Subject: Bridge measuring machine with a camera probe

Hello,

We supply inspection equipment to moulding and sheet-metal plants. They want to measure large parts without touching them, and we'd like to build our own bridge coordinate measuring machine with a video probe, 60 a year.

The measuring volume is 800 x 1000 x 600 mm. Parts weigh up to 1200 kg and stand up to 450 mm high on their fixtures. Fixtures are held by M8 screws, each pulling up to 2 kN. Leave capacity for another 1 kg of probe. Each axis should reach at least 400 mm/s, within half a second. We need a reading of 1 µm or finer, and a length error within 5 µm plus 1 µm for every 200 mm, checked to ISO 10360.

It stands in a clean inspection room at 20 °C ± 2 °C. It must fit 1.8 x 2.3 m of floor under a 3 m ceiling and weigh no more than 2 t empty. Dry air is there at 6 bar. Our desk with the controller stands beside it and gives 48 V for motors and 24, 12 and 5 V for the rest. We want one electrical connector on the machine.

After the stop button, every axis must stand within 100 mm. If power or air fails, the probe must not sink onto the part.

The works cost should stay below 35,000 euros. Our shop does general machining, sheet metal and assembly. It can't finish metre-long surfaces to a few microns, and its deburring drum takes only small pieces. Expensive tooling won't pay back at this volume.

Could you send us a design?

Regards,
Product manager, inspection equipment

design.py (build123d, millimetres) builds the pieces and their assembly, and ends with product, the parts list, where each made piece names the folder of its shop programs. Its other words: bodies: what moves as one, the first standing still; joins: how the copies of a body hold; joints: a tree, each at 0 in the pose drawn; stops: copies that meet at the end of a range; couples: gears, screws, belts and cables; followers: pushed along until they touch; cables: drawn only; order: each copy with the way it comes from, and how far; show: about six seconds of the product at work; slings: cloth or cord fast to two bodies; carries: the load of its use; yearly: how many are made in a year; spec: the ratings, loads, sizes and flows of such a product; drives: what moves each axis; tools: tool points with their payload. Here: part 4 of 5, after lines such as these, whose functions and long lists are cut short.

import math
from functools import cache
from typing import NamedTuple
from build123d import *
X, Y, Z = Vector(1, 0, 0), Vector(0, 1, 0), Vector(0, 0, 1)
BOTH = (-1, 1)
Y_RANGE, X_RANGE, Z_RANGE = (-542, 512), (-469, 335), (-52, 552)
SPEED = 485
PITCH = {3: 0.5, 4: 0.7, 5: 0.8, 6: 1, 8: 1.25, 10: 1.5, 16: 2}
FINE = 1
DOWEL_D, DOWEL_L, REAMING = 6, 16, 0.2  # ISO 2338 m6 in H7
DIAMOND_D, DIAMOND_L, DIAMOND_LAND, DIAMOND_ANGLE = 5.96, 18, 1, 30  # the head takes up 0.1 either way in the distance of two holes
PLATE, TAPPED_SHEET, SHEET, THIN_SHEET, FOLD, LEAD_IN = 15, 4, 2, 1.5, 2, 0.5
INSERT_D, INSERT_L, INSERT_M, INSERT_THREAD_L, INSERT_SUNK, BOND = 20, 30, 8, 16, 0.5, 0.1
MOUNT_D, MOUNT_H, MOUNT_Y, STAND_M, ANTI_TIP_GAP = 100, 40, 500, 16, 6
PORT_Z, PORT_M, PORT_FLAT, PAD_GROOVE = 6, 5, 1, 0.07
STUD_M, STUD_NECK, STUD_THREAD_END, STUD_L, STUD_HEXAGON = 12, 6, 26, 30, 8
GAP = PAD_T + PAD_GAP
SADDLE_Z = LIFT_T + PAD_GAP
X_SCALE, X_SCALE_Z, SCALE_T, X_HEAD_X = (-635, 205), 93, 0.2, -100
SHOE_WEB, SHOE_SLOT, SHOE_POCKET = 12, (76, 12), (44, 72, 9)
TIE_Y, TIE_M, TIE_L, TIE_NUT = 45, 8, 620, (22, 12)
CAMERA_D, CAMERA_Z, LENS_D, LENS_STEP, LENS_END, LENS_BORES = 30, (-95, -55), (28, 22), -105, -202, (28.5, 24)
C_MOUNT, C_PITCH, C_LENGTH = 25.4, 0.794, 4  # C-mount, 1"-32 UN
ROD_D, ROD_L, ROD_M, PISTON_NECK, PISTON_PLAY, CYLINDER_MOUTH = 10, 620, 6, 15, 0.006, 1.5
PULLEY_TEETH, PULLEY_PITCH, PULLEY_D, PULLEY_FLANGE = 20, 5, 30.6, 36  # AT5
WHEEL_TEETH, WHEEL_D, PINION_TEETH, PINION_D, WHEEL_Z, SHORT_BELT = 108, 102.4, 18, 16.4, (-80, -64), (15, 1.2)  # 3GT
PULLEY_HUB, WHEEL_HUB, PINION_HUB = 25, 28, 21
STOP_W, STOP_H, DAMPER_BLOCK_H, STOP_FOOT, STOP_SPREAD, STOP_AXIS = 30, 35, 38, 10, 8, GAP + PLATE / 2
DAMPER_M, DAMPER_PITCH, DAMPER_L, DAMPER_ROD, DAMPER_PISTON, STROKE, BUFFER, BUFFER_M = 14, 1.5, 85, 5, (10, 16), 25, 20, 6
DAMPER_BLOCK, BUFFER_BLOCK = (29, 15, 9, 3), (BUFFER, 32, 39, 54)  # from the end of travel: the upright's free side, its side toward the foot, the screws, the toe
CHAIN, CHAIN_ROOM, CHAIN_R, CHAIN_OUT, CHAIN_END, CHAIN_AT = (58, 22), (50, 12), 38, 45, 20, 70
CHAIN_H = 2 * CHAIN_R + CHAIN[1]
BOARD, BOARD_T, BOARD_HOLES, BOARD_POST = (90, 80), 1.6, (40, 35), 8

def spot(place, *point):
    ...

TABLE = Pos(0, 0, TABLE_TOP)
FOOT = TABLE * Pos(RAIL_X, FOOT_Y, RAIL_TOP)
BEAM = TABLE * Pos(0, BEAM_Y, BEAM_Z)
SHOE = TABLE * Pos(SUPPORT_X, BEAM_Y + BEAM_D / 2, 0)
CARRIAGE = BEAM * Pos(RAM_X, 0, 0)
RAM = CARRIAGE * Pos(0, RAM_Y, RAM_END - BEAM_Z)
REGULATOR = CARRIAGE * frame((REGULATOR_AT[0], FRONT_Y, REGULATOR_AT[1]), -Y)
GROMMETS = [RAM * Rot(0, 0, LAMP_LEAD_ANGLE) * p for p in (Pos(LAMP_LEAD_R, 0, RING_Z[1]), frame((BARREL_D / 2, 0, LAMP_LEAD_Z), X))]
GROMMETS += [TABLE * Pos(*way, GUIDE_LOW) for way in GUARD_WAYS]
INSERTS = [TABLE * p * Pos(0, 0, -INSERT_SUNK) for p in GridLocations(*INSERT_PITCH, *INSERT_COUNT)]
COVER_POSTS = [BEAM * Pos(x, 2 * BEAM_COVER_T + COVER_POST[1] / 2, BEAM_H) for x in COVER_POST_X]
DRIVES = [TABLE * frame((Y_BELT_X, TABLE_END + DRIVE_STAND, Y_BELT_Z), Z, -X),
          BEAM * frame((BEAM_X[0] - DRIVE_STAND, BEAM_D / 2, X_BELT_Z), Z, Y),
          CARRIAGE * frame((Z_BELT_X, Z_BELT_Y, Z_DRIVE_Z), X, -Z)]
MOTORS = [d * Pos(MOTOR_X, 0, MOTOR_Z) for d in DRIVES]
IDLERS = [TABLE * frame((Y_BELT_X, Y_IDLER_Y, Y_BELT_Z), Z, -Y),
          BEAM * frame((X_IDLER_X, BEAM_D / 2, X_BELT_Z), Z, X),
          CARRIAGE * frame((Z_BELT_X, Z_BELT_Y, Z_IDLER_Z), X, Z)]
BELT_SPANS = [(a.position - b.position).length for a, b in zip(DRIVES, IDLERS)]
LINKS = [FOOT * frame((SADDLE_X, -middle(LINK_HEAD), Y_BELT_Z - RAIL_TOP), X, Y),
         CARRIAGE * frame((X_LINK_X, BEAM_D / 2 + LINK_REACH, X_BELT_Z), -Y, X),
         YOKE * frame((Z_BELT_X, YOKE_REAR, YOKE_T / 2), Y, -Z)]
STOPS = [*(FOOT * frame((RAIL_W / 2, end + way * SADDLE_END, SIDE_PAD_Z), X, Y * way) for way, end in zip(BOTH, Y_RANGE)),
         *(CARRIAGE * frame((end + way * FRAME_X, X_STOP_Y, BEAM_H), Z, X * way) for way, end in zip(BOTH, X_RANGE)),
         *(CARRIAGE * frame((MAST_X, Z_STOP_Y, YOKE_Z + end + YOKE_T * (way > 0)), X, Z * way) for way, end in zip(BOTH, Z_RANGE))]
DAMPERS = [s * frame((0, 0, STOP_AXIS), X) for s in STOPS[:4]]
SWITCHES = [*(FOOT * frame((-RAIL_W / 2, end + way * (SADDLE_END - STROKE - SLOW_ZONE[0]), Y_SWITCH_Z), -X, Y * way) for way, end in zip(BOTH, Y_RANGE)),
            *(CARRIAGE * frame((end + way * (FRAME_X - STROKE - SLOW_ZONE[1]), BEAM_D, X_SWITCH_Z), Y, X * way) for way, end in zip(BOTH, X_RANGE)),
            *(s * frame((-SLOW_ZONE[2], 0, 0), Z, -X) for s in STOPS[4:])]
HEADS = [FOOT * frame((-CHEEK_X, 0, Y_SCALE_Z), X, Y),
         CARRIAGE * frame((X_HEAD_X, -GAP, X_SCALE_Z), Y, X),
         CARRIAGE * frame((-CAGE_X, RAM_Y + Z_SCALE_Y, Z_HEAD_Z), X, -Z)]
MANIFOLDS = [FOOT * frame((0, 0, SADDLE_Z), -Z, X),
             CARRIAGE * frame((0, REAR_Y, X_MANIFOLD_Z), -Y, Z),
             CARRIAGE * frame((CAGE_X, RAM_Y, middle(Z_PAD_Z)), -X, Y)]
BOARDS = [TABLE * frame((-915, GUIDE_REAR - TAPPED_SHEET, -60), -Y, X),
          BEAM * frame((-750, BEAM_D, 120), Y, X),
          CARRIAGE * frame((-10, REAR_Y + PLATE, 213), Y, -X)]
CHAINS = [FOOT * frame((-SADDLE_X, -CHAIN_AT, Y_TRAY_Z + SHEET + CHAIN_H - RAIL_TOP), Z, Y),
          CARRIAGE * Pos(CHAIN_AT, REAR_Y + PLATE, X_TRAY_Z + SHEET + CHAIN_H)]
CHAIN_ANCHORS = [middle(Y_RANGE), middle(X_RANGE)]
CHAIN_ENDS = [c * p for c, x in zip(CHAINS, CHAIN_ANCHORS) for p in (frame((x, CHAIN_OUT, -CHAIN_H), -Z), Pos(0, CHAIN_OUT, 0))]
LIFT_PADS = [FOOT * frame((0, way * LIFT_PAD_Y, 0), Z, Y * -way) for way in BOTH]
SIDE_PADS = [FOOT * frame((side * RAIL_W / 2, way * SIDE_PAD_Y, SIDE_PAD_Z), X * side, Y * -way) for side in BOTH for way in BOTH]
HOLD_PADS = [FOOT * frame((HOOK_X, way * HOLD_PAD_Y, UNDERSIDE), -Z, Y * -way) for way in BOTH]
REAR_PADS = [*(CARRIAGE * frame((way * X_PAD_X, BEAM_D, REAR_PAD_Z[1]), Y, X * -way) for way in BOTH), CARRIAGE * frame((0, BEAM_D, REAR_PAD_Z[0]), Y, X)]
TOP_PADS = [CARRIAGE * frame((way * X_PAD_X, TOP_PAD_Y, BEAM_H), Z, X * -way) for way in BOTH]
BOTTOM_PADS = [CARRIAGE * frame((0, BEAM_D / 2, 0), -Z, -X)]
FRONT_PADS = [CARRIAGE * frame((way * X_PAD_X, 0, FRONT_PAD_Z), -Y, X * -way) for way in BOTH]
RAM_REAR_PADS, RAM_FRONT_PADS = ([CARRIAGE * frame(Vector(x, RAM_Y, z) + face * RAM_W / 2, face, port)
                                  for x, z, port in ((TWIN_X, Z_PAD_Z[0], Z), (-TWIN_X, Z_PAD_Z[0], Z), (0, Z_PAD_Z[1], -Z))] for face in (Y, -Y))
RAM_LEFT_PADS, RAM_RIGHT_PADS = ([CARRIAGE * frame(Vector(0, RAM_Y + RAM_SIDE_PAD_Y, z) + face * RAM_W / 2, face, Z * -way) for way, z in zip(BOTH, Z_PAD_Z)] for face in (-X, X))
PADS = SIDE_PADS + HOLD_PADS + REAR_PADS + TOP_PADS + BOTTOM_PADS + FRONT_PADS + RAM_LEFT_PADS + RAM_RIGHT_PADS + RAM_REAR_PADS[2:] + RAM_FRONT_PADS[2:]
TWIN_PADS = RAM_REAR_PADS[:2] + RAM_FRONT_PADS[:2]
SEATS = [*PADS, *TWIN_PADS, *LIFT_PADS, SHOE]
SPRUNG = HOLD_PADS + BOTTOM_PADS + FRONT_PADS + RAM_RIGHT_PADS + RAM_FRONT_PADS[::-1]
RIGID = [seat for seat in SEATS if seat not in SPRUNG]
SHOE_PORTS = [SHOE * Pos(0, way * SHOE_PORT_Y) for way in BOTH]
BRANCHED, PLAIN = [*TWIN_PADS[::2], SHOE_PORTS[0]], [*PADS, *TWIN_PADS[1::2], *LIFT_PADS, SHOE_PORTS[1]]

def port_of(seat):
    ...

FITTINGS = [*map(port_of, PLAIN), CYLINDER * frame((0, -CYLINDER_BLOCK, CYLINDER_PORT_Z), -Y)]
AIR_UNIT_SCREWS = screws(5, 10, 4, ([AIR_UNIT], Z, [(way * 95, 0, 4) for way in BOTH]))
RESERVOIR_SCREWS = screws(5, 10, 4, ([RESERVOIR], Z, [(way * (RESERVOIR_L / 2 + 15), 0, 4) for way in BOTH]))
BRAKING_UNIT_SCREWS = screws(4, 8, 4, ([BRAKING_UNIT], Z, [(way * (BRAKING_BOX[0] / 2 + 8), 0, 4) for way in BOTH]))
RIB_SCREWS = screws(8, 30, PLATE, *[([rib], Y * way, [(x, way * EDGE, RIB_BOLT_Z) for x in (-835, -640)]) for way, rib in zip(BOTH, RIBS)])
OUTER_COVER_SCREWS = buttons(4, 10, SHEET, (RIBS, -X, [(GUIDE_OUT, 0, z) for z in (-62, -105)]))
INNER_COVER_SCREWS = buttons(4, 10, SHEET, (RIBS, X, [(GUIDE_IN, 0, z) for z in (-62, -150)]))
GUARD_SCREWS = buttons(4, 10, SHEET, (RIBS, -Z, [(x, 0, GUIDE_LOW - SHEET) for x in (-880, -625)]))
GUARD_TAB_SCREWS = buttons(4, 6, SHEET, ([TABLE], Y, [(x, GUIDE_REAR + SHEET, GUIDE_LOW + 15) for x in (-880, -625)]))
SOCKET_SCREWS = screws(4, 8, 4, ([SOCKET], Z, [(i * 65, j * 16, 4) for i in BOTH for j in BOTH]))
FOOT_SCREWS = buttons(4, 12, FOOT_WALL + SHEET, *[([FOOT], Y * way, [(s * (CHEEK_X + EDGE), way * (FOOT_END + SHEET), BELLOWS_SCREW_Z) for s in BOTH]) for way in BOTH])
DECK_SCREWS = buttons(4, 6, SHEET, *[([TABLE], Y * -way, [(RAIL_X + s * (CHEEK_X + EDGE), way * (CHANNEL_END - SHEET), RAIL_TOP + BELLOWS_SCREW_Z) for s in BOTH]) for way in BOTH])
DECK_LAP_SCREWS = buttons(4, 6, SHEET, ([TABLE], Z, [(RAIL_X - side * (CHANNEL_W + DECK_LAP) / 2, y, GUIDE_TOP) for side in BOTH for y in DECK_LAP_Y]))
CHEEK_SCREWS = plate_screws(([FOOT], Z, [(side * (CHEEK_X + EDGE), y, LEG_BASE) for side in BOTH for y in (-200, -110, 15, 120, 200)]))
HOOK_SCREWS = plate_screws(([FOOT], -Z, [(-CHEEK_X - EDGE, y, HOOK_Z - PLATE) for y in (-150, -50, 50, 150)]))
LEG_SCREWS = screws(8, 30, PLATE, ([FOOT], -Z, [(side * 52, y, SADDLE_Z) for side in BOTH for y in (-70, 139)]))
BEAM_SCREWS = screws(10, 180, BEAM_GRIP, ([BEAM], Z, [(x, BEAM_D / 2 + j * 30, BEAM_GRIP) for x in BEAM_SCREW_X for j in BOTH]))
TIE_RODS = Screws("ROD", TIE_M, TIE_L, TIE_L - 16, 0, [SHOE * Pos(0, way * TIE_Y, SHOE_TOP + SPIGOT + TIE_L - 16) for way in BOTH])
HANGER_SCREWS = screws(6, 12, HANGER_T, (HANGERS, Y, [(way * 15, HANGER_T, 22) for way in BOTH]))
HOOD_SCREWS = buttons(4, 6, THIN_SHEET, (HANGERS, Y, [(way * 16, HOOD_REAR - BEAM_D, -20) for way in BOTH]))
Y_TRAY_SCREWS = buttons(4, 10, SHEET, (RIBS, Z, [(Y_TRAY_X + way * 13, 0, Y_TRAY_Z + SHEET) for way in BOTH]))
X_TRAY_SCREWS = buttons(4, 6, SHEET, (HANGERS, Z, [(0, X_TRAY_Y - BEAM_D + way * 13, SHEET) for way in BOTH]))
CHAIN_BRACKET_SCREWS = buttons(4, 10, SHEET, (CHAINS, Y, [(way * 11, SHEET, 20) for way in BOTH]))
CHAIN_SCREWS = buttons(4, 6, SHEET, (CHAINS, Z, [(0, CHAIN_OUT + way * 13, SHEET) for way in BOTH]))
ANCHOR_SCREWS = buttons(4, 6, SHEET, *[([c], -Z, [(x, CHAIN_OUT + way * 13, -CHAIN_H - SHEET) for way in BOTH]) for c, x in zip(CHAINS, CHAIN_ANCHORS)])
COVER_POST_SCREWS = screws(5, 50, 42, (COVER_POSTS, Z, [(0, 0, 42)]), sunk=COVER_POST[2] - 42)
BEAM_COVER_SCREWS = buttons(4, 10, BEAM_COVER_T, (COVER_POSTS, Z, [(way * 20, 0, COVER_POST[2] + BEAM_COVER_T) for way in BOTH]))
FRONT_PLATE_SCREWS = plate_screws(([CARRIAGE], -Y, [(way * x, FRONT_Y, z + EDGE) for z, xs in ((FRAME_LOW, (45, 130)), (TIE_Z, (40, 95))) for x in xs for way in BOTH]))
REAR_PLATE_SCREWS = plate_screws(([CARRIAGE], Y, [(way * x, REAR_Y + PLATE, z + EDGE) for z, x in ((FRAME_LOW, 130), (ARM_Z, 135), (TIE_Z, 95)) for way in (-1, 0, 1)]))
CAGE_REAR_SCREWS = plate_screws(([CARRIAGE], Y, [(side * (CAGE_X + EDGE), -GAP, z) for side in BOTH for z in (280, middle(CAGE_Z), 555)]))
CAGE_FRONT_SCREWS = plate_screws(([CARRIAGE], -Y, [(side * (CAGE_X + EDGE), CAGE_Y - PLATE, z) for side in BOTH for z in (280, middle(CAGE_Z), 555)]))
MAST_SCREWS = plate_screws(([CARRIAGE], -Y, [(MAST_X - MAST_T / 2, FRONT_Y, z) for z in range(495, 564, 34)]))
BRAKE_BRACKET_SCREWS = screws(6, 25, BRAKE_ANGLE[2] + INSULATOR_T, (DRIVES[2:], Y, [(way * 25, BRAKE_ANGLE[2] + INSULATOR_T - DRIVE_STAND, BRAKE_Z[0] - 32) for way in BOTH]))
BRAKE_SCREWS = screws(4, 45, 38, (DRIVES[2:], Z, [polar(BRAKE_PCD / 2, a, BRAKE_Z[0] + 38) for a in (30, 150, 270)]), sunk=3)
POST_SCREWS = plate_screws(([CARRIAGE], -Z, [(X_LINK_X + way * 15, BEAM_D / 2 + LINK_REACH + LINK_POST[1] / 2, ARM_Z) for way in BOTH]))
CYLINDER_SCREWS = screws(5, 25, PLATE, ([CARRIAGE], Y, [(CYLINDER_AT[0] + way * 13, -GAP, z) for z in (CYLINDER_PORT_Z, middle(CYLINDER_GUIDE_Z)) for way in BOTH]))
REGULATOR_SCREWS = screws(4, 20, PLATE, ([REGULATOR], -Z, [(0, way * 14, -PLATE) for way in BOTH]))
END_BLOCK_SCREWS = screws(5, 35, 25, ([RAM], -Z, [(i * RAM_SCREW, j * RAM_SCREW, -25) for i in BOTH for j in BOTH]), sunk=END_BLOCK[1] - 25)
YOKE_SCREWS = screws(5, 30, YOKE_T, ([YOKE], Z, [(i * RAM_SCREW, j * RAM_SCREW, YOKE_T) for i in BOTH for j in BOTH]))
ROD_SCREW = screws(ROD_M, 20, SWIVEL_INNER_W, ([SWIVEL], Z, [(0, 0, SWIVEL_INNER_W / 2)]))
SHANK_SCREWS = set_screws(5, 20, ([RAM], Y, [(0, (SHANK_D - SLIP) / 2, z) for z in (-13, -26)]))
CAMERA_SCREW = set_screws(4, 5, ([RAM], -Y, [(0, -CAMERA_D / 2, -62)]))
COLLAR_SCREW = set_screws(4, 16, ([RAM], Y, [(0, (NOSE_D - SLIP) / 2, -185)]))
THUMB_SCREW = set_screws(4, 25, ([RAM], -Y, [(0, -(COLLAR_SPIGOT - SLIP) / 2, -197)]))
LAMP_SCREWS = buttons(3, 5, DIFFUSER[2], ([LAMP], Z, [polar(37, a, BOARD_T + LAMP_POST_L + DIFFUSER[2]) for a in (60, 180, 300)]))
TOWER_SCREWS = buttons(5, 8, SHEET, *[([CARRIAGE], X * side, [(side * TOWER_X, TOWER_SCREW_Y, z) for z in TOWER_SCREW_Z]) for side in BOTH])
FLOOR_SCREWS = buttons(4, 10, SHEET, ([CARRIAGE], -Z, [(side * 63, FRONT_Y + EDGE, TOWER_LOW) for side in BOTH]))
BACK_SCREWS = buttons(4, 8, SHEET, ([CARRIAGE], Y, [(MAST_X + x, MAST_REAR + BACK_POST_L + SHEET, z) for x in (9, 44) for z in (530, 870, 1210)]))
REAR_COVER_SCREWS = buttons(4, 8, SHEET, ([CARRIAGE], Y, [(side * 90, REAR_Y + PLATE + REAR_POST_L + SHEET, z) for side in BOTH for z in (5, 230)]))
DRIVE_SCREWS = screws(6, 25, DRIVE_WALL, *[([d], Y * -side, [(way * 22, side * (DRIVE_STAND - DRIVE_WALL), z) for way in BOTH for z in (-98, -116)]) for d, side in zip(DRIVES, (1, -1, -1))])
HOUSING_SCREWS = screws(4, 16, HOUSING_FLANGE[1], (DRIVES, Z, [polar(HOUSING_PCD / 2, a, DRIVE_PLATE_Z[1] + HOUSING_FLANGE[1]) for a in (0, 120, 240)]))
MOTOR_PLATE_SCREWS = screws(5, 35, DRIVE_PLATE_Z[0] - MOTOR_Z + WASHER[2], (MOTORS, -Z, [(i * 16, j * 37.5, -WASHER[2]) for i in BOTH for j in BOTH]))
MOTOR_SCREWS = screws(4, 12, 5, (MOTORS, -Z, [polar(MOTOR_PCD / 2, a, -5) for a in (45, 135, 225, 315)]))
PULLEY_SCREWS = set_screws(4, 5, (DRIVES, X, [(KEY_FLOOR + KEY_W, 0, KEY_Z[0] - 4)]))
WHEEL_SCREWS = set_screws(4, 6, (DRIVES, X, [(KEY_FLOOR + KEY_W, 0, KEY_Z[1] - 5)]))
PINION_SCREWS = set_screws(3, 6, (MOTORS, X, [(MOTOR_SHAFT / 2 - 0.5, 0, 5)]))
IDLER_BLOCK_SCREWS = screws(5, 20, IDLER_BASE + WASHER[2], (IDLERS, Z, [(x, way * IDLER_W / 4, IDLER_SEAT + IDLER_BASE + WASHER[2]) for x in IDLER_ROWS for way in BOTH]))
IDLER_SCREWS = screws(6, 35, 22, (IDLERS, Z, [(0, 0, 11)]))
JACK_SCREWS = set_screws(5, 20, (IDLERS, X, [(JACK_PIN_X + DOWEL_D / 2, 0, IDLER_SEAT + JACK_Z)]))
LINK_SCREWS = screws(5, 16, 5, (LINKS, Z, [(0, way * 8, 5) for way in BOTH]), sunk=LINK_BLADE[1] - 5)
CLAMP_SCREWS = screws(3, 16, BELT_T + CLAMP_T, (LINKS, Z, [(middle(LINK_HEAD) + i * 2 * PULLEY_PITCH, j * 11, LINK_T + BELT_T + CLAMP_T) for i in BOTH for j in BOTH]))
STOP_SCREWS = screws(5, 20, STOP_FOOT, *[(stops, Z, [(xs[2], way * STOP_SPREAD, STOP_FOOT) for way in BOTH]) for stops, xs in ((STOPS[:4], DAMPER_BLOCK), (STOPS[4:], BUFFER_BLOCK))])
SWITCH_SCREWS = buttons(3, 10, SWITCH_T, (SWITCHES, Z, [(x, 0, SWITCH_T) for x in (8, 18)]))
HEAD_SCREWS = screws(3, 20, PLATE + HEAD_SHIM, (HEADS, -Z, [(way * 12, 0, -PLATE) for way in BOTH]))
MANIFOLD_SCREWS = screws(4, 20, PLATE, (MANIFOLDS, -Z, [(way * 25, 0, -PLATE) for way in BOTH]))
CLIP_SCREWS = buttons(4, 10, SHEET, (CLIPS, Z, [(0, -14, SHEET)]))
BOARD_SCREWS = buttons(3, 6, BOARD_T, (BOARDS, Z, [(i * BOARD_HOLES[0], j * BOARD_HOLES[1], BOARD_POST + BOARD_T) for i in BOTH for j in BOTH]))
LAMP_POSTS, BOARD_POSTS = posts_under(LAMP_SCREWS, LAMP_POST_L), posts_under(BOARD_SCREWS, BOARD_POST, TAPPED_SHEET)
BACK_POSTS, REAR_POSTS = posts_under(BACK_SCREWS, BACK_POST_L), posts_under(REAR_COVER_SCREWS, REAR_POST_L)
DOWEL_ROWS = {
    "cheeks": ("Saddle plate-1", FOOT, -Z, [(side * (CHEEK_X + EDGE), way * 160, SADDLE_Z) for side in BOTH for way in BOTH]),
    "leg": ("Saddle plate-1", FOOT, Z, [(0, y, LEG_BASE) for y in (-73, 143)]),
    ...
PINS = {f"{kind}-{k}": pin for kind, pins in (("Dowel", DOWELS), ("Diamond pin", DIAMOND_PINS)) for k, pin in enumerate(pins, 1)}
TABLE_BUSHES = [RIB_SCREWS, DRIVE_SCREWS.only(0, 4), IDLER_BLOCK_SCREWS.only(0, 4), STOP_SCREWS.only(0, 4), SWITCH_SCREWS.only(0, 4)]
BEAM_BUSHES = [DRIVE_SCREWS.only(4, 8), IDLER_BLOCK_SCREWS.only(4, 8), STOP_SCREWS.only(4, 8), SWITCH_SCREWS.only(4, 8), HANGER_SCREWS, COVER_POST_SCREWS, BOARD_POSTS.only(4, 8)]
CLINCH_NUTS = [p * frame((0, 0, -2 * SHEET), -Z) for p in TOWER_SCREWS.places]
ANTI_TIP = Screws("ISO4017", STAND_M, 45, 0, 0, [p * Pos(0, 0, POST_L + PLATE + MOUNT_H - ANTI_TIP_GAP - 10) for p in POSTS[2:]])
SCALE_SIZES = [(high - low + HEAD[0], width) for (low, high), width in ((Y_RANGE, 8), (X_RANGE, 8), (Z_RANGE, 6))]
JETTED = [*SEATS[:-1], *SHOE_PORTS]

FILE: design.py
# ---------------------------------------------------------------- Pieces

FASTENERS = {
    "Anti tip screw": ANTI_TIP, "Air unit screw": AIR_UNIT_SCREWS, "Rib screw": RIB_SCREWS, "Outer cover screw": OUTER_COVER_SCREWS,
    "Inner cover screw": INNER_COVER_SCREWS, "Connector screw": SOCKET_SCREWS, "Foot screw": FOOT_SCREWS, "Deck screw": DECK_SCREWS,
    "Cheek screw": CHEEK_SCREWS, "Hold down screw": HOOK_SCREWS, "Leg screw": LEG_SCREWS, "Beam screw": BEAM_SCREWS,
    "Tie rod": TIE_RODS, "Hanger screw": HANGER_SCREWS, "Hood screw": HOOD_SCREWS, "Y tray screw": Y_TRAY_SCREWS,
    "X tray screw": X_TRAY_SCREWS, "Chain bracket screw": CHAIN_BRACKET_SCREWS, "Chain screw": CHAIN_SCREWS, "Anchor screw": ANCHOR_SCREWS,
    "Beam cover screw": BEAM_COVER_SCREWS, "Front plate screw": FRONT_PLATE_SCREWS, "Rear plate screw": REAR_PLATE_SCREWS, "Cage rear screw": CAGE_REAR_SCREWS,
    "Cage front screw": CAGE_FRONT_SCREWS, "Mast screw": MAST_SCREWS, "Brake bracket screw": BRAKE_BRACKET_SCREWS, "Brake screw": BRAKE_SCREWS,
    "Link post screw": POST_SCREWS, "Cylinder screw": CYLINDER_SCREWS, "Regulator screw": REGULATOR_SCREWS, "End block screw": END_BLOCK_SCREWS,
    "Yoke screw": YOKE_SCREWS, "Piston rod screw": ROD_SCREW, "Shank screw": SHANK_SCREWS, "Camera screw": CAMERA_SCREW,
    "Collar screw": COLLAR_SCREW, "Lamp screw": LAMP_SCREWS, "Tower screw": TOWER_SCREWS, "Tower floor screw": FLOOR_SCREWS,
    "Tower back screw": BACK_SCREWS, "Rear cover screw": REAR_COVER_SCREWS, "Drive screw": DRIVE_SCREWS, "Housing screw": HOUSING_SCREWS,
    "Motor plate screw": MOTOR_PLATE_SCREWS, "Motor screw": MOTOR_SCREWS, "Drive pulley screw": PULLEY_SCREWS, "Reduction pulley screw": WHEEL_SCREWS,
    "Motor pulley screw": PINION_SCREWS, "Idler block screw": IDLER_BLOCK_SCREWS, "Idler screw": IDLER_SCREWS, "Link screw": LINK_SCREWS,
    "Clamp screw": CLAMP_SCREWS, "Stop screw": STOP_SCREWS, "Read head screw": HEAD_SCREWS, "Manifold screw": MANIFOLD_SCREWS,
    "Clip screw": CLIP_SCREWS, "Board screw": BOARD_SCREWS, "Cover post screw": COVER_POST_SCREWS, "Guide floor screw": GUARD_SCREWS,
    "Guide tab screw": GUARD_TAB_SCREWS, "Lamp spacer": LAMP_POSTS, "Board spacer": BOARD_POSTS, "Tower spacer": BACK_POSTS,
    "Rear cover spacer": REAR_POSTS, "Reservoir screw": RESERVOIR_SCREWS, "Braking unit screw": BRAKING_UNIT_SCREWS, "Deck lap screw": DECK_LAP_SCREWS,
    "Jack screw": JACK_SCREWS, "Switch screw": SWITCH_SCREWS,
}

ALUMINIUM, EXTRUSION, ALUMINIUM_SHEET = "aluminium 6061-T6", "aluminium 6063-T6", "aluminium 5052-H32"
STEEL, STEEL_SHEET, STAINLESS = "mild steel S235", "steel DC01", "stainless steel 303"
WHITE, BLUE, BLACK, GRANITE = "#e9e9e4 paint", "#1b3468 paint", "#1c1d1d paint", "#2b2e2d paint"
MADE = [
    (STEEL, BLACK, "Stand leg, Upper side rail, Upper end rail, Lower side rail, Lower end rail, Stand plate, Mount plate"),
    (STEEL_SHEET, BLUE, "Outer guide cover, Inner guide cover, Front deck, Rear deck, Front end plate, Rear end plate, Guide floor"),
    (STEEL_SHEET, WHITE, "Left hood, Right hood, Hood wall"),
    (ALUMINIUM_SHEET, GRANITE, "Beam cover"),
    (STEEL_SHEET, "zinc steel", "Hanger, Chain bracket"),
    ("galvanised steel DX51D", "zinc steel", "Y tray, X tray"),
    (STAINLESS, "stainless steel", "Table insert, Adjuster, Preload screw, Piston rod"),
    ("stainless steel 304", "stainless steel", "Cylinder, Head shim"),
    ("alloy steel 42CrMo4", "blackened steel", "Drive shaft, Brake shaft, Plunger"),
    ("aluminium A356", WHITE, "Drive leg"),
    (EXTRUSION, WHITE, "Support leg"),
    (EXTRUSION, "aluminium", "Y drive bracket, Drive bracket, Brake bracket, Mast, Cover post"),
    (ALUMINIUM, WHITE, "Shoe, Support flange"),
    (ALUMINIUM, "#4a4c4e anodised", "Air pad, Twin pad, Lift pad, Shoe pad"),
    (ALUMINIUM, "#7d8387 anodised", "End block"),
    (ALUMINIUM, "#101112 anodised", "Probe barrel, Ring housing"),
    (ALUMINIUM, "aluminium", "Cover rib, Saddle plate, Inner cheek, Outer cheek, Hold down bar, Front plate, Rear plate, Bottom plate, Top plate, Pad arm, Link post"),
    (ALUMINIUM, "aluminium", "Left cage plate, Right cage plate, Front cage plate, Yoke, Cylinder foot, Cylinder guide, Collar"),
    (ALUMINIUM, "aluminium", "Bearing housing, Motor plate, Idler block, Belt link, Belt clamp, Stop block, Damper block"),
    (ALUMINIUM_SHEET, WHITE, "Tower, Tower cap, Tower floor, Tower back, Rear cover"),
    ("ABS", WHITE, "Left shoulder, Right shoulder"),
    ("PA12", WHITE, "Front foot cover, Rear foot cover"),
    ("PA12", BLUE, "Left end cap, Right end cap"),
    ("acrylic", "clear", "Diffuser"),
    ("phenolic laminate", "brown plastic", "Brake insulator"),
    ("FR4", "green plastic", "Junction board, Lamp board"),
]


def thread(male, d, pitch, start, end):
    return {"male": male, "d": d, "pitch": pitch, "from": [0, 0, start], "to": [0, 0, end]}


def bushes(datum, *patterns):
    """The tapped holes of a bought piece."""
    return [{"male": False, "d": s.size, "pitch": PITCH[s.size], "from": list(spot(p, 0, 0, -s.grip)), "to": list(spot(p, 0, 0, -s.grip - s.depth))}
            for s in patterns for p in s.on(datum)]


def hub_thread(pattern, datum, hub):
    """The thread of a bought pulley's set screw."""
    x, _, z = spot(pattern.on(datum)[0], 0, 0, -pattern.length)
    return [{"male": False, "d": pattern.size, "pitch": PITCH[pattern.size], "from": [hub / 2, 0, z], "to": [x + 0.5, 0, z]}]


def bought(name, material, finish, grams, threads=()):
    return {"bought": name, "material": material, "finish": finish, "grams": grams, "threads": list(threads)}


def fastener(s):
    if s.standard != "standoff":
        return {"bought": f"{s.standard} M{s.size}x{s.length}"}
    ends = [thread(True, s.size, PITCH[s.size], -s.grip, -s.length), thread(False, s.size, PITCH[s.size], 0, -min(2 * s.size, s.grip - 1))]
    return bought(f"hexagon spacer, male-female, M{s.size} x {s.grip}", "steel", "zinc steel", round(0.024 * s.size ** 2 * s.grip), ends)


LARGE_SERVO = "brushless servo motor 48 V 200 W 0.64 N m 3000 rpm with encoder, NEMA 23"
SERVO = "brushless servo motor 48 V 100 W 0.32 N m 3000 rpm with encoder, NEMA 23"
IDLER_UNIT, BRAKE_UNIT, SWIVEL_UNIT = "idler pulley AT5 20 teeth on ball bearings, bore 6", "spring-applied holding brake 8 N m with flange plate, 24 V to release, held open at 8 V 3 W", "spherical plain bearing PB6, 6 x 18 x 9"
DAMPER_UNIT = "self-compensating hydraulic shock absorber M14 x 1.5, stroke 25, 28 J, with return spring and stop nose"
BOUGHT = {
    "Granite table": bought("lapped granite machine table 1430 x 1600 x 200, grade 00, with threaded bushes", "granite", GRANITE, 1341000, bushes(TABLE, *TABLE_BUSHES)),
    "Granite beam": bought("lapped granite guide beam 1340 x 110 x 170, grade 00, with threaded bushes", "granite", GRANITE, 76400, bushes(BEAM, *BEAM_BUSHES)),
    "Ram": bought("lapped granite ram 1000 x 75 x 75, flat and parallel within 2 um, with threaded bushes", "granite", "#363e4a paint", 14100, bushes(RAM, END_BLOCK_SCREWS, YOKE_SCREWS)),
    "Paper": {**bought("A4 sheet, the work being measured", "paper", "white paint", 5), "prop": True},
    "Levelling foot": bought("machine levelling foot 100 x M16, 20 kN", "steel", "zinc steel", 950, [thread(True, STAND_M, 2, 34, 90)]),
    "Isolating mount": bought("rubber-metal machine mount 100 x 40 M16, hard rubber, 14 kN, 3.1 kN/mm", "rubber NR", "black rubber", 750, [thread(True, STAND_M, 2, 0, 1 - PLATE)]),
    "Large mount": bought("rubber-metal machine mount 140 x 40 M16, 20 kN, 4.5 kN/mm", "rubber NR", "black rubber", 1500, [thread(True, STAND_M, 2, 0, 1 - PLATE)]),
    "Reservoir": bought("air reservoir 2 l 16 bar with non-return valve, push-in ports for 6 mm tube", "stainless steel", "stainless steel", 1700),
    "Braking unit": bought("dynamic brake unit for two servo motors: changeover relays 16 A, coil 24 V, star resistors, keyed sockets", "aluminium", "grey paint", 380),
    "Air unit": bought("air service unit 10 bar: shut-off valve, two filters, regulator, pressure switch 24 V", "aluminium", "grey paint", 1200),
    "Base connector": bought("heavy-duty modular connector size 24 B, keyed, 16 A a power pin", "aluminium", "grey paint", 350),
    "Front bellows": bought("folding bellows 186 wide, 100 to 1160 long", "fabric", "black fabric", 350),
    "Rear bellows": bought("folding bellows 186 wide, 100 to 1160 long, rear", "fabric", "black fabric", 350),
    "Air fitting": bought("push-in fitting M5 for 4 mm tube", "brass", "nickel", 4, [thread(True, PORT_M, 0.8, 0, -4)]),
    "Branch fitting": bought("push-in Y fitting M5 for two 4 mm tubes, swivelling", "brass", "nickel", 7, [thread(True, PORT_M, 0.8, 0, -4)]),
    "Air union": bought("push-in straight union for 6 mm tube", "PA6", "black plastic", 4),
    "Head plug": bought("in-line plug and socket, 12 pins, screened, A-coded", "brass", "nickel", 18),
    "Camera plug": bought("in-line plug and socket, 6 pins, screened, keyed", "brass", "nickel", 18),
    "Pad keeper": {"bought": "ORING 7.5x1.5"},
    "Disc springs": bought("stack of disc springs DIN 2093 A 8, 4 packs of 3, free length 5.6", "spring steel", "blackened steel", 1.4),
    "Light disc springs": bought("stack of disc springs DIN 2093 A 8, 11 in series, free length 6.6", "spring steel", "blackened steel", 1.3),
    "Plunger clip": {"bought": "DIN6799 3.2"},
    "Dowel": {"bought": f"ISO2338 {DOWEL_D}x{DOWEL_L}"},
    "Diamond pin": bought(f"diamond locating pin, hardened and ground, shank {DOWEL_D} s6, head {DIAMOND_D}, {DIAMOND_L} long", "steel", "steel", 3),
    "Beam washer": {"bought": "ISO7089 M10"},
    "Cable duct": bought("self-adhesive cable trunking 7 x 11 with lid, 1140 long", "PVC", "black plastic", 40),
    "Jet": bought("jewel orifice 0.2 in a brass setting 3 x 2", "brass", "brass", 0.1),
    "Manifold": bought("push-in air manifold 2 x 6 mm to 9 x 4 mm", "aluminium", "aluminium", 90, bushes(MANIFOLDS[0], MANIFOLD_SCREWS.only(0, 2))),
    "Chain end": bought("end link of energy chain 58 x 22 R38, with brass bushes M4", "PA6", "black plastic", 28, bushes(CHAIN_ENDS[1], CHAIN_SCREWS.only(0, 2))),
    "Cable clip": bought("cable clip 12 for M4", "PA6", "black plastic", 2),

    "Ball piston": bought("precision tooling ball 25 grade 10, in gauge steps of 2 um, with M6 stud", "bearing steel 100Cr6", "chrome", 68, [thread(True, ROD_M, 1, 0, 10)]),
    "Swivel ball": bought(SWIVEL_UNIT, "bearing steel 100Cr6", "steel", 6),
    "Swivel ring": bought(SWIVEL_UNIT, "bearing steel 100Cr6", "steel", 7),
    "Regulator": bought("precision relieving air regulator 0.1 to 4 bar", "aluminium", "grey paint", 150, bushes(REGULATOR, REGULATOR_SCREWS)),
    "Camera": bought("CCD camera head, C-mount, 12 V 2 W, with keyed socket", "aluminium", "black paint", 60, [thread(False, C_MOUNT, C_PITCH, CAMERA_Z[0], CAMERA_Z[0] + C_LENGTH + 2)]),
    "Lens": bought("telecentric lens 1x, C-mount, working distance 78", "glass", "clear", 70, [thread(True, C_MOUNT, C_PITCH, CAMERA_Z[0], CAMERA_Z[0] + C_LENGTH)]),
    "Grommet": bought("cable grommet 8 for 3 mm cable", "rubber", "black rubber", 1),
    "Tube grommet": bought("cable grommet 12 for 6 mm tube", "rubber", "black rubber", 1),
    "Thumb screw": bought("knurled thumb screw M4 x 25", "stainless steel", "stainless steel", 9, [thread(True, 4, 0.7, 0, -THUMB_SCREW.length)]),
    "Y motor": bought(LARGE_SERVO, "aluminium", "black paint", 850),
    "Y rotor": bought(LARGE_SERVO, "steel", "steel", 350),
    "Z motor": bought(LARGE_SERVO, "aluminium", "black paint", 850),
    "Z rotor": bought(LARGE_SERVO, "steel", "steel", 350),
    "Motor": bought(SERVO, "aluminium", "black paint", 600),
    "Rotor": bought(SERVO, "steel", "steel", 210),
    "Motor pulley": bought("timing pulley 3GT 18 teeth, bore 8", "steel", "steel", 32, hub_thread(PINION_SCREWS, MOTORS[0], PINION_HUB)),
    "Reduction pulley": bought("timing pulley 3GT 108 teeth, bore 12 with keyway", "aluminium", "aluminium", 175, hub_thread(WHEEL_SCREWS, DRIVES[0], WHEEL_HUB)),
    "Drive pulley": bought("timing pulley AT5 20 teeth, bore 12 with keyway", "aluminium", "aluminium", 42, hub_thread(PULLEY_SCREWS, DRIVES[0], PULLEY_HUB)),
    "Key": bought("parallel key DIN 6885 A 4 x 4 x 16", "steel C45", "steel", 2),
    "Spacer ring": bought("bearing spacer ring 12 x 16 x 2", "steel", "steel", 1.4),
    "Washer": {"bought": "ISO7089 M5"},
    "Reduction belt": bought("timing belt 3GT 390 x 15", "rubber CR", "black rubber", 14),
    **{f"{a} belt": bought(f"steel-corded timing belt AT5 x 16, {round(2 * span) + 100} long", "TPU", "black rubber", round(0.11 * span)) for a, span in zip("YXZ", BELT_SPANS)},
    "Idler": bought(IDLER_UNIT, "aluminium", "aluminium", 35),
    "Idler sleeve": bought(IDLER_UNIT, "steel", "steel", 20),
    "Brake": bought(BRAKE_UNIT, "steel", "blackened steel", 1200),
    "Brake disc": bought(BRAKE_UNIT, "steel", "steel", 80),
    "Damper": bought(DAMPER_UNIT, "steel", "blackened steel", 70, [thread(True, DAMPER_M, DAMPER_PITCH, 0, DAMPER_L)]),
    "Damper rod": bought(DAMPER_UNIT, "steel", "chrome", 9),
    "Buffer": bought("rubber buffer 20 x 20 with M6 stud", "rubber NR", "black rubber", 14, [thread(True, BUFFER_M, 1, 0, -10)]),
    "Limit switch": bought("flat optical proximity sensor, convergent beam 2 to 20 mm, 24 V, normally closed", "PBT-GF30", "black plastic", 6),
    "Temperature sensor": bought("digital surface temperature sensor 0.1 K, two-wire bus", "aluminium", "aluminium", 2),
    "Read head": bought("optical linear encoder read head 0.5 um, 5 V", "aluminium", "black paint", 20, bushes(HEADS[0], HEAD_SCREWS.only(0, 2))),
    **{f"{a} scale": bought(f"self-adhesive gold-plated tape scale, 20 um pitch, distance-coded reference marks, {length} x {width}", "steel", "gold", round(length * width * SCALE_T * 0.00785))
       for a, (length, width) in zip("YXZ", SCALE_SIZES)},
    "Bearing inner ring": {"bought": "BEARING 6001"},
    "Bearing outer ring": {"bought": "BEARING 6001"},
    "Stand nut": {"bought": "ISO4035 M16"},
    "Adjuster nut": {"bought": "ISO4035 M12x1"},
    "Damper nut": {"bought": "ISO4035 M14x1.5"},
    "Tie nut": {"bought": "ISO4032 M8"},
    "Clinch nut": {"bought": "CLINCH M5"},
    **{name: fastener(pattern) for name, pattern in FASTENERS.items()},
    "Tower screw": {**fastener(TOWER_SCREWS), "finish": "blackened steel"},
    "Deck lap screw": {**fastener(DECK_LAP_SCREWS), "finish": "zinc steel"},
}
PIECES = {name: {"folder": name.lower().replace(" ", "_"), "material": material, "finish": finish} for material, finish, names in MADE for name in names.split(", ")}
PIECES["Adjuster"]["threads"] = PIECES["Preload screw"]["threads"] = [thread(True, STUD_M, FINE, STUD_NECK, STUD_THREAD_END)]
for name, datum, pads, start, depth in (
        ("Saddle plate", FOOT, LIFT_PADS, SADDLE_Z, PLATE), ("Outer cheek", FOOT, SIDE_PADS[:2], GAP, PLATE), ("Inner cheek", FOOT, SIDE_PADS[2:], GAP, PLATE),
        ("Hold down bar", FOOT, HOLD_PADS, GAP, PLATE), ("Shoe", SHOE, [SHOE], GAP, SHOE_WEB), ("Rear plate", CARRIAGE, REAR_PADS, GAP, PLATE),
        ("Pad arm", CARRIAGE, TOP_PADS, GAP, PLATE), ("Bottom plate", CARRIAGE, BOTTOM_PADS, GAP, PLATE), ("Front plate", CARRIAGE, FRONT_PADS + RAM_REAR_PADS, GAP, PLATE),
        ("Left cage plate", CARRIAGE, RAM_LEFT_PADS, GAP, PLATE), ("Right cage plate", CARRIAGE, RAM_RIGHT_PADS, GAP, PLATE), ("Front cage plate", CARRIAGE, RAM_FRONT_PADS, GAP, PLATE)):
    PIECES[name]["threads"] = [{**thread(False, STUD_M, FINE, 0, 0), "from": list(spot(datum.inverse() * p, 0, 0, start)), "to": list(spot(datum.inverse() * p, 0, 0, start + depth))} for p in pads]
PIECES["Table insert"]["threads"] = [thread(False, INSERT_M, PITCH[INSERT_M], 0, -INSERT_THREAD_L)]
PIECES["Shoe"]["threads"] += bushes(SHOE, TIE_RODS)
PIECES["Damper block"]["threads"] = [{**thread(False, DAMPER_M, DAMPER_PITCH, 0, 0), "from": [DAMPER_BLOCK[1], 0, STOP_AXIS], "to": [DAMPER_BLOCK[0], 0, STOP_AXIS]}]


# ---------------------------------------------------------------- Order of assembly, and the body that each copy moves with

AXES, RANGES, WAYS = "YXZ", (Y_RANGE, X_RANGE, Z_RANGE), (Y, X, Z)
LINK_BODIES = ("base", "bridge", "carriage", "ram")
BODIES = {body: [] for body in LINK_BODIES}
BRACKETS, SHAFTS = ("Y drive bracket-1", "Drive bracket-1", "Drive bracket-2"), ("Drive shaft-1", "Drive shaft-2", "Brake shaft-1")
STATORS, ROTORS = ("Y motor-1", "Motor-1", "Z motor-1"), ("Y rotor-1", "Rotor-1", "Z rotor-1")


def way_of(place, way=Z):
    return [round(v, 6) for v in spot(place, *way) - place.position]


def copies(name, first, last=None):
    return [f"{name}-{k}" for k in range(first, (last or first) + 1)]


def put(body, names, way=None, travel=40, **more):
    names = [names] if isinstance(names, str) else names
    BODIES.setdefault(body, []).extend(names)
    return {"put": names, **({"from": list(way), "travel": travel} if way is not None else {}), **more}


def put_unit(fixed, moving, way=None, travel=40):
    """The two parts of a bought unit, each as (body, copy)."""
    return {**put(*fixed, way, travel), "put": [fixed[1], *put(*moving)["put"]]}


def fasten(body, name, start=0, stop=None, spare=4):
    """One step for each way that a pattern's screws come from."""
    pattern, ways = FASTENERS[name], {}
    for k, place in list(enumerate(pattern.places, 1))[start:stop]:
        ways.setdefault(tuple(way_of(place)), []).append(f"{name}-{k}")
    reach = 10 if pattern.standard == "standoff" else pattern.length + pattern.sunk + spare
    return [put(body, names, way, reach) for way, names in ways.items()]


def fasten_share(body, name, k, shares=3, spare=4):
    count = len(FASTENERS[name].places) // shares
    return fasten(body, name, k * count, (k + 1) * count, spare)


def group(name, steps, way=None, travel=0, **more):
    return [{"group": name, "steps": steps}, {"put": [f"@{name}"], **({"from": list(way), "travel": travel} if way is not None else {}), **more}]


PAD_NAMES = copies("Air pad", 1, len(PADS)) + copies("Twin pad", 1, len(TWIN_PADS)) + copies("Lift pad", 1, 2) + ["Shoe pad-1"]
STACK_NAMES = copies("Disc springs", 1, len(SPRUNG) - 2) + copies("Light disc springs", 1, 2)


def stud_steps(body, seat):
    """A rigid seat's adjuster, or a sprung seat's screw with its plunger."""
    if seat in RIGID:
        return [put(body, f"Adjuster-{RIGID.index(seat) + 1}", way_of(seat), 45)]
    n = SPRUNG.index(seat) + 1
    return group(f"preload {n}", [put(body, f"Plunger-{n}"), put(body, STACK_NAMES[n - 1], way_of(seat)), put(body, f"Preload screw-{n}", way_of(seat)),
                                  put(body, f"Plunger clip-{n}", way_of(seat, -X), 10)], way_of(seat), 45)


def pad_steps(body, seats):
    """Each pad snaps onto its ball; the studs stay wound back until the guide is in."""
    steps = []
    for seat in seats:
        n = SEATS.index(seat) + 1
        pad = [put(body, PAD_NAMES[n - 1]), put(body, f"Pad keeper-{n}", way_of(seat), 10)]
        for jet in SHOE_PORTS if seat is SHOE else [seat]:
            fitting = f"Branch fitting-{BRANCHED.index(jet) + 1}" if jet in BRANCHED else f"Air fitting-{PLAIN.index(jet) + 1}"
            pad += [put(body, f"Jet-{JETTED.index(jet) + 1}", way_of(seat, -Z), 5), put(body, fitting, way_of(port_of(jet)), 10)]
        steps += [*stud_steps(body, seat), put(body, f"Adjuster nut-{n}", way_of(seat), 35), *group(f"pad {n}", pad, way_of(seat, -Z), 35)]
    return steps


def dowel(body, row):
    pins = {pin: place for pin, (name, place) in PINS.items() if name == row}
    return put(body, list(pins), way_of(next(iter(pins.values()))), DOWEL_L)


def wall_unit(body, name, screw, places, k):
    return [put(body, f"{name}-{k + 1}", way_of(places[k]), 20), *fasten_share(body, screw, k)]


def head_steps(body, k):
    return [put(body, f"Head shim-{k + 1}", way_of(HEADS[k]), 20), *wall_unit(body, "Read head", "Read head screw", HEADS, k)]


def drive_steps(k):
    body, shaft, rotor, n = LINK_BODIES[k], f"{AXES[k]} shaft", f"{AXES[k]} rotor", k + 1
    up, down, keys = way_of(DRIVES[k]), way_of(DRIVES[k], -Z), copies("Key", 2 * n - 1, 2 * n + (AXES[k] == "Z"))
    motor = [put_unit((body, STATORS[k]), (rotor, ROTORS[k])), put(rotor, f"Motor pulley-{n}", up), *fasten_share(rotor, "Motor pulley screw", k),
             put(body, f"Motor plate-{n}", up), *fasten_share(body, "Motor screw", k)]
    unit = [put(body, BRACKETS[k]), put(body, f"Bearing housing-{n}", up), *fasten_share(body, "Housing screw", k), put(shaft, SHAFTS[k], up, 120),
            *(put_unit((body, f"Bearing outer ring-{j}"), (shaft, f"Bearing inner ring-{j}"), way, 80) for j, way in ((2 * n - 1, down), (2 * n, up))),
            put(shaft, f"Spacer ring-{2 * n - 1}", down, 80), put(shaft, f"Spacer ring-{2 * n}", up), put(shaft, keys, way_of(DRIVES[k], X), 10),
            put(shaft, f"Reduction pulley-{n}", down, 80), *fasten_share(shaft, "Reduction pulley screw", k),
            put(shaft, f"Drive pulley-{n}", up), *fasten_share(shaft, "Drive pulley screw", k),
            *group(f"{AXES[k]} motor", motor, down, 70), put(body, f"Reduction belt-{n}", in_place="wound"),
            put(body, copies("Washer", 4 * n - 3, 4 * n), down, 10), *fasten_share(body, "Motor plate screw", k)]
    return [*group(f"{AXES[k]} drive", unit, way_of(DRIVE_SCREWS.places[4 * k]), 200), *fasten_share(body, "Drive screw", k)]


def stop_steps(k):
    body, steps = LINK_BODIES[k], []
    for j in (2 * k, 2 * k + 1):
        up, front, back, n = way_of(STOPS[j]), way_of(STOPS[j], -X), way_of(STOPS[j], X), j % len(DAMPERS) + 1
        if j < len(DAMPERS):
            unit = [put(body, f"Damper block-{n}", up, 20), *fasten_share(body, "Stop screw", j, 6),
                    put_unit((body, f"Damper-{n}"), (f"damper {n}", f"Damper rod-{n}"), front, DAMPER_L), put(body, f"Damper nut-{n}", back, DAMPER_L)]
        else:
            unit = [put(body, f"Stop block-{n}", up, 20), *fasten_share(body, "Stop screw", j, 6), put(body, f"Buffer-{n}", front, 14)]
        steps += [put(body, f"Limit switch-{j + 1}", way_of(SWITCHES[j]), 8), *fasten_share(body, "Switch screw", j, 6), *unit]
    return steps


def belt_steps(k):
    """The idler and the belt on the fixed link; the clamp on the moving one."""
    body, moving, n, up = LINK_BODIES[k], LINK_BODIES[k + 1], k + 1, way_of(IDLERS[k])
    return [dowel(body, f"{AXES[k]} jack"), put(body, f"Idler block-{n}", up, 90), *fasten_share(body, "Jack screw", k),
            put(body, copies("Washer", 4 * n + 9, 4 * n + 12), up, 10), *fasten_share(body, "Idler block screw", k),
            put_unit((body, f"Idler sleeve-{n}"), (f"{AXES[k]} idler", f"Idler-{n}"), up, 50), *fasten_share(body, "Idler screw", k),
            put(body, f"{AXES[k]} belt-1", in_place="wound"), put(moving, f"Belt clamp-{n}", up, 60), *fasten_share(moving, "Clamp screw", k, spare=50)]


def board_steps(k):
    body = LINK_BODIES[k]
    return [*fasten_share(body, "Board spacer", k), *wall_unit(body, "Junction board", "Board screw", BOARDS, k)]


def chain_steps(k):
    body, moving, a, out = LINK_BODIES[k], LINK_BODIES[k + 1], AXES[k], way_of(CHAINS[k], Y)
    return [put(body, f"{a} tray-1", Z, 300), *fasten(body, f"{a} tray screw"), put(body, f"Chain end-{2 * k + 1}", Z, 300), *fasten_share(body, "Anchor screw", k, 2),
            put(moving, f"Chain bracket-{k + 1}", out, 90), *fasten_share(moving, "Chain bracket screw", k, 2),
            put(moving, f"Chain end-{2 * k + 2}", out, 90), *fasten_share(moving, "Chain screw", k, 2)]


MOUNT_NAMES = [*copies("Isolating mount", 1, 2), "Large mount-1"]
ORDER = [
    *group("stand", [
        put("base", copies("Stand leg", 1, 4)),
        *(put("base", copies(f"{level} {side} rail", 1, 2), Z, 400) for level in ("Lower", "Upper") for side in ("side", "end")),
        put("base", copies("Stand plate", 1, 4), -Z), put("base", [*copies("Stand plate", 5, 10), "Mount plate-1"], Z),
        put("base", copies("Stand nut", 1, 4), -Z), put("base", copies("Levelling foot", 1, 4), -Z, 60),
        put("base", MOUNT_NAMES, Z), put("base", copies("Stand nut", 5, 6), Z), *fasten("base", "Anti tip screw"),
        put("base", "Air unit-1", Y), *fasten("base", "Air unit screw"), put("base", "Reservoir-1", Y), *fasten("base", "Reservoir screw")]),
    put("base", "Granite table-1", Z, 100), put("base", copies("Table insert", 1, len(INSERTS)), Z), put("base", "Y scale-1", -X),
    *group("drive leg", [
        put("bridge", "Saddle plate-1"), dowel("bridge", "cheeks"), dowel("bridge", "leg"),
        put("bridge", ["Inner cheek-1", "Outer cheek-1"], -Z), *fasten("bridge", "Cheek screw"),
        *wall_unit("bridge", "Manifold", "Manifold screw", MANIFOLDS, 0), *pad_steps("bridge", LIFT_PADS),
        put("bridge", "Drive leg-1", Z), *fasten("bridge", "Leg screw"), *pad_steps("bridge", SIDE_PADS),
        put("bridge", "Hold down bar-1", -Z), *fasten("bridge", "Hold down screw"), *pad_steps("bridge", HOLD_PADS),
        *head_steps("bridge", 0), *wall_unit("bridge", "Belt link", "Link screw", LINKS, 0)], -Y, 1100),
    *group("support leg", [
        put("bridge", "Shoe-1"), *pad_steps("bridge", [SHOE]), *fasten("bridge", "Tie rod"), put("bridge", "Support leg-1", Z, TIE_L),
        put("bridge", "Support flange-1", Z), put("bridge", copies("Tie nut", 1, 2), Z)], Z, 100),
    dowel("bridge", "beam left"), dowel("bridge", "beam right"), put("bridge", "Granite beam-1", Z, 100),
    put("bridge", copies("Beam washer", 1, len(BEAM_SCREWS.places)), Z), *fasten("bridge", "Beam screw"), put("bridge", "X scale-1", -Y), put("bridge", "Cable duct-1", Z),
    *stop_steps(0), *drive_steps(0), *belt_steps(0),
    *stop_steps(1), *drive_steps(1),
    *group("carriage rear", [
        put("carriage", "Pad arm-1"), put("carriage", "Link post-1", Z), *fasten("carriage", "Link post screw"),
        *group("rear plate", [put("carriage", "Rear plate-1"), dowel("carriage", "rear plate")], Y, 40), put("carriage", "Bottom plate-1", -Y),
        *fasten("carriage", "Rear plate screw", 0, 6), *wall_unit("carriage", "Belt link", "Link screw", LINKS, 1),
        *wall_unit("carriage", "Manifold", "Manifold screw", MANIFOLDS, 1), *pad_steps("carriage", REAR_PADS + TOP_PADS + BOTTOM_PADS)], Y, 200),
    *belt_steps(1),
    put("bridge", copies("Cover post", 1, len(COVER_POSTS)), Z), *fasten("bridge", "Cover post screw"),
    put("bridge", "Beam cover-1", Z, 160), *fasten("bridge", "Beam cover screw"),
    *group("carriage front", [
        put("carriage", "Front plate-1"), *(dowel("carriage", row) for row in ("front plate", "cage sides", "mast")),
        put("carriage", "Top plate-1", Y), *fasten("carriage", "Front plate screw", 4),
        *pad_steps("carriage", FRONT_PADS), *head_steps("carriage", 1),
        put("carriage", ["Left cage plate-1", "Right cage plate-1"], -Y), *fasten("carriage", "Cage rear screw"),
        put("carriage", "Mast-1", Y), *fasten("carriage", "Mast screw"), *pad_steps("carriage", RAM_REAR_PADS), *drive_steps(2), put("carriage", "Brake insulator-1", Y),
        *group("brake", [put_unit(("carriage", "Brake-1"), ("Z shaft", "Brake disc-1")), put("carriage", "Brake bracket-1", -X), *fasten("carriage", "Brake screw")], -X, 120),
        *fasten("carriage", "Brake bracket screw"),
        *wall_unit("carriage", "Manifold", "Manifold screw", MANIFOLDS, 2), *head_steps("carriage", 2),
        *group("cage front", [put("carriage", "Front cage plate-1"), dowel("carriage", "cage front")], -Y, 40), *fasten("carriage", "Cage front screw"),
        *pad_steps("carriage", RAM_LEFT_PADS + RAM_RIGHT_PADS + RAM_FRONT_PADS),
        put("carriage", ["Cylinder foot-1", "Cylinder guide-1", "Regulator-1"], -Y, 150), *fasten("carriage", "Cylinder screw"), *fasten("carriage", "Regulator screw"),
        put("carriage", "Cylinder-1", Z, 680), put("carriage", f"Air fitting-{len(FITTINGS)}", -Y)], -Y, 200),
    *fasten("carriage", "Front plate screw", 0, 4), *fasten("carriage", "Rear plate screw", 6),
    *group("ram", [
        put("ram", "Ram-1"), put("ram", "Z scale-1", -X), put("ram", "Yoke-1", Z), *fasten("ram", "Yoke screw"), put("ram", ["Swivel ring-1", "Swivel ball-1"], -Z),
        put("ram", "Piston rod-1", -Z), *fasten("ram", "Piston rod screw"), put("ram", "Ball piston-1", -Z)], Z, 1100),
    *stop_steps(2), *wall_unit("ram", "Belt link", "Link screw", LINKS, 2), *belt_steps(2),
    put("ram", "End block-1", -Z), *fasten("ram", "End block screw"),
    *group("probe", [
        put("ram", "Probe barrel-1"), *group("optics", [put("ram", "Camera-1"), put("ram", "Lens-1", -Z)], Z, 210), *fasten("ram", "Camera screw"),
        put("ram", "Grommet-2", way_of(GROMMETS[1]), 15), put("ram", "Collar-1", -Z), *fasten("ram", "Collar screw"),
        *group("ring light", [put("ram", "Ring housing-1"), put("ram", "Grommet-1", Z), put("ram", "Lamp board-1", -Z), *fasten("ram", "Lamp spacer"),
                              put("ram", "Diffuser-1", -Z), *fasten("ram", "Lamp screw")], -Z, 30),
        put("ram", "Thumb screw-1", -Y)], -Z, 40),
    *fasten("ram", "Shank screw"),
    put("base", "Cover rib-1", -Y), put("base", "Cover rib-2", -Z, 200), *fasten("base", "Rib screw"), *chain_steps(0),
    put("bridge", copies("Hanger", 1, 2), Y, 80), *fasten("bridge", "Hanger screw"), *board_steps(1), *chain_steps(1), *board_steps(2),
    *(put(body, f"Temperature sensor-{k}", Y, 10) for k, body in enumerate(LINK_BODIES[:3], 1)),
    put("bridge", ["Air union-1", "Head plug-1"], -X), put("bridge", "Air union-2", Y), put("carriage", ["Head plug-2", "Head plug-3", "Camera plug-1"], Y),
    *group("guide cover", [
        put("base", "Inner guide cover-1"), put("base", "Front end plate-1", -Y), put("base", "Rear end plate-1", Y), put("base", "Front deck-1", Z), put("base", "Rear deck-1", -Z),
        *fasten("base", "Deck lap screw", 0, 2), put("base", "Braking unit-1", -Y), *fasten("base", "Braking unit screw"),
        put("base", "Base connector-1", Y), *fasten("base", "Connector screw"), *board_steps(0)], path=[[0, 0, 280], [330, 0, 0], [0, -2000, 0]]),
    *fasten("base", "Inner cover screw"),
    *group("guide floor", [put("base", "Guide floor-1"), put("base", ["Grommet-3", "Tube grommet-1"], Z)], path=[[0, 0, -52], [-420, 0, 0]]),
    *fasten("base", "Guide floor screw"), *fasten("base", "Guide tab screw"), put("base", "Outer guide cover-1", -X, 120), *fasten("base", "Outer cover screw"),
    *fasten("base", "Deck lap screw", 2),
    put("bridge", "Front foot cover-1", -Y, 260), put("bridge", "Rear foot cover-1", Y, 260),
    put("base", ["Front bellows-1", "Rear bellows-1"], Z, 100), *fasten("bridge", "Foot screw"), *fasten("base", "Deck screw"),
    *group("left hood", [put("bridge", "Left hood-1"), put("bridge", "Hood wall-1", X)], Z, 260),
    *group("right hood", [put("bridge", "Right hood-1"), put("bridge", "Hood wall-2", -X)], Z, 260),
    *fasten("bridge", "Hood screw"), put("bridge", "Left end cap-1", -X), put("bridge", "Right end cap-1", X),
    put("carriage", copies("Cable clip", 1, 2), -X, 30), *fasten("carriage", "Clip screw", 0, 2), put("ram", "Cable clip-3", Z), *fasten("ram", "Clip screw", 2),
    *fasten("carriage", "Tower spacer"),
    *group("tower back", [put("carriage", "Tower back-1"), put("carriage", copies("Clinch nut", 1, 3), X), put("carriage", copies("Clinch nut", 4, 6), -X)], Y, 100),
    *fasten("carriage", "Tower back screw"),
    *group("tower", [put("carriage", "Tower-1"), put("carriage", "Tower cap-1", Z), put("carriage", "Tower floor-1", -Z),
                     put("carriage", "Left shoulder-1", -X), put("carriage", "Right shoulder-1", X)], -Y, 450),
    *fasten("carriage", "Tower screw"), *fasten("carriage", "Tower floor screw"),
    *fasten("carriage", "Rear cover spacer"), put("carriage", "Rear cover-1", Y, 300), *fasten("carriage", "Rear cover screw"),
    put("base", "Paper-1", -Y, 600),
]

# Stand and guideway cover are MIG welded, hoods and tower TIG welded; inserts, jets and cylinder are bonded with epoxy, plastics with polyurethane, bearing rings with retaining compound
JOINS = [
    *([f"{level} side rail-{k // 2 + 1}", f"Stand leg-{k + 1}", "weld"] for level in ("Upper", "Lower") for k in range(4)),
    *([f"{level} end rail-{k % 2 + 1}", f"Stand leg-{k + 1}", "weld"] for level in ("Upper", "Lower") for k in range(4)),
    *([f"Stand plate-{k + 1}", f"Stand leg-{k % 4 + 1}", "weld"] for k in range(8)),
    *([plate, "Upper side rail-1", "weld"] for plate in copies("Stand plate", 9, 10)), ["Mount plate-1", "Upper side rail-2", "weld"],
    *(["Granite table-1", mount, "rests"] for mount in MOUNT_NAMES),
    *([insert, "Granite table-1", "glue"] for insert in copies("Table insert", 1, len(INSERTS))),
    ["Paper-1", "Granite table-1", "rests"],
    *([f"{end} {piece}-1", "Inner guide cover-1", "weld"] for end in ("Front", "Rear") for piece in ("deck", "end plate")),
    *([f"{end} deck-1", f"{end} end plate-1", "weld"] for end in ("Front", "Rear")),
    *([f"{a} scale-1", seat, "glue"] for a, seat in zip(AXES, ("Granite table-1", "Granite beam-1", "Ram-1"))),
    *([f"Jet-{k}", pad, "glue"] for k, pad in enumerate([*PAD_NAMES, "Shoe pad-1"], 1)),
    *([pin, DOWEL_ROWS[row][0], "press"] for pin, (row, _) in PINS.items()),
    *([f"Temperature sensor-{k}", seat, "glue"] for k, seat in enumerate(("Granite table-1", "Granite beam-1", "Front plate-1"), 1)),
    ["Cable duct-1", "Granite beam-1", "glue"],
    ["Hood wall-1", "Left hood-1", "weld"], ["Hood wall-2", "Right hood-1", "weld"],
    *([f"{side} end cap-1", f"{side} hood-1", "glue"] for side in ("Left", "Right")),
    *([f"{side} shoulder-1", "Tower-1", "glue"] for side in ("Left", "Right")),
    ["Tower cap-1", "Tower-1", "weld"], ["Tower floor-1", "Tower-1", "weld"],
    *([nut, "Tower back-1", "press"] for nut in copies("Clinch nut", 1, len(CLINCH_NUTS))),
    *([f"Bearing outer ring-{2 * k + 1}", f"Bearing housing-{k + 1}", "glue"] for k in range(3)),
    *([f"Bearing inner ring-{k + 1}", SHAFTS[k // 2], "press"] for k in range(6)),
    ["Cylinder-1", "Cylinder foot-1", "glue"], ["Swivel ring-1", "Yoke-1", "press"],
    ["Grommet-1", "Ring housing-1", "press"], ["Grommet-2", "Probe barrel-1", "press"], ["Grommet-3", "Guide floor-1", "press"], ["Tube grommet-1", "Guide floor-1", "press"],
]

TURN = PULLEY_TEETH * PULLEY_PITCH
REDUCTION = WHEEL_TEETH / PINION_TEETH
# The amplifiers' current limits: Y keeps its pads flying, and X stays under what a hand bears. Z can lift the ram without its counterbalance while the pads fly, and pushes down with 60 N at most
PEAK_FORCE = (250, 140, 250)
JOINTS, COUPLES, END_STOPS, FOLLOWERS, AXIS_DRIVES = [], [], [], [], []
for k, (a, torque, struck) in enumerate(zip(AXES, (0.64, 0.32, 0.64), ("Inner cheek-1", "Pad arm-1", "Yoke-1"))):
    JOINTS.append({"name": a, "type": "slide", "on": LINK_BODIES[k], "moves": LINK_BODIES[k + 1], "at": list((FOOT, CARRIAGE, RAM)[k].position), "axis": list(WAYS[k]), "range": RANGES[k]})
    JOINTS += [{"name": f"{a} {part}", "type": "hinge", "on": LINK_BODIES[k], "moves": f"{a} {part}", "at": list(place.position), "axis": way_of(place)}
               for part, place in (("shaft", DRIVES[k]), ("rotor", MOTORS[k]), ("idler", IDLERS[k]))]
    COUPLES += [{"follows": f"{a} shaft", "drive": a, "ratio": -360 / TURN, "between": [f"Drive pulley-{k + 1}", f"Belt clamp-{k + 1}"], "belt": f"{a} belt-1"},
                {"follows": f"{a} rotor", "drive": f"{a} shaft", "ratio": REDUCTION, "between": [f"Motor pulley-{k + 1}", f"Reduction pulley-{k + 1}"], "belt": f"Reduction belt-{k + 1}"},
                {"follows": f"{a} idler", "drive": f"{a} shaft", "between": [f"Idler-{k + 1}", f"Drive pulley-{k + 1}"], "belt": f"{a} belt-1"}]
    for j, end in enumerate(RANGES[k], 2 * k):
        n = j % len(DAMPERS) + 1
        END_STOPS.append({"joint": a, "at": end, "between": [struck, f"Damper-{n}" if j < len(DAMPERS) else f"Buffer-{n}"]})
        if j < len(DAMPERS):
            JOINTS.append({"name": f"damper {n}", "type": "slide", "on": LINK_BODIES[k], "moves": f"damper {n}",
                           "at": list(DAMPERS[j].position), "axis": way_of(DAMPERS[j]), "range": (0, STROKE)})
            FOLLOWERS.append({"joint": f"damper {n}", "between": [f"Damper rod-{n}", struck], "toward": -1})
    force = 5 * round(0.95 * torque * REDUCTION * 2000 * math.pi / TURN / 5)
    AXIS_DRIVES.append({"joint": a, "by": [STATORS[k], ROTORS[k]], "rated": force, "peak": PEAK_FORCE[k], "speed": SPEED, "brake": a == "Z"})


# ---------------------------------------------------------------- Cables and air tubes

LEAD, HOSE, MOTOR_LEAD = "black rubber", "#2f8fd6 plastic", "#e07818 plastic"
# The three junction boards are alike, so each has sockets that stay empty
SOCKETS = {"in": (-35, 0), "out": (35, 0), "low": (-14, -32), "air": (0, -32), "high": (14, -32), "brake": (-14, -19), "lamp": (14, -19), "temperature": (0, 30)}
TRUNK = 7  # 13 cores of 0.14 mm2 and a screen; all leads in the chains are chain cable that bends at 5 diameters


def on(datum, *points):
    return [spot(datum, *p) for p in points]


def cable(d, finish, *runs, bend=None):
    """Each run is a body and the corners of its way; the corners are rounded to 3.2 diameters, or to bend."""
    points = [(body, p) for body, *stretches in runs for stretch in stretches for p in stretch]
    ways = [(b[1] - a[1]).normalized() for a, b in zip(points, points[1:])]
    through = [(*points[0], ways[0])]
    for (body, p), before, after in zip(points[1:], ways, ways[1:]):
        back = (bend or 3.2 * d) * math.tan(math.radians(before.get_angle(after) / 2))
        through += [(body, p - before * back, before), (body, p + after * back, after)]
    through.append((*points[-1], ways[-1]))
    kept = [a for a, b in zip(through, through[1:]) if (a[1] - b[1]).length > 0.8] + through[-1:]
    return {"d": d, "finish": finish, "through": [[body, [round(v, 2) for v in p], [round(v, 3) for v in way]] for body, p, way in kept]}


def plug(k, socket, rise=30):
    """From a socket of a junction board, straight out."""
    return on(BOARDS[k], *((*SOCKETS[socket], BOARD_POST + BOARD_T + z) for z in (0, rise)))


def chain_runs(k, lane, grip=CHAIN_END + 5):
    """The fixed and the moving half of a lane through an energy chain."""
    way, y = BOTH[k], CHAIN_OUT + lane
    bend, low, high = RANGES[k][k] / 2 + way * (CHAIN_END + 10 + CHAIN_R), CHAIN[1] / 2 - CHAIN_H, -CHAIN[1] / 2
    return on(CHAINS[k], (CHAIN_ANCHORS[k] - way * grip, y, low), (bend, y, low)), on(CHAINS[k], (bend, y, high), (-way * grip, y, high))
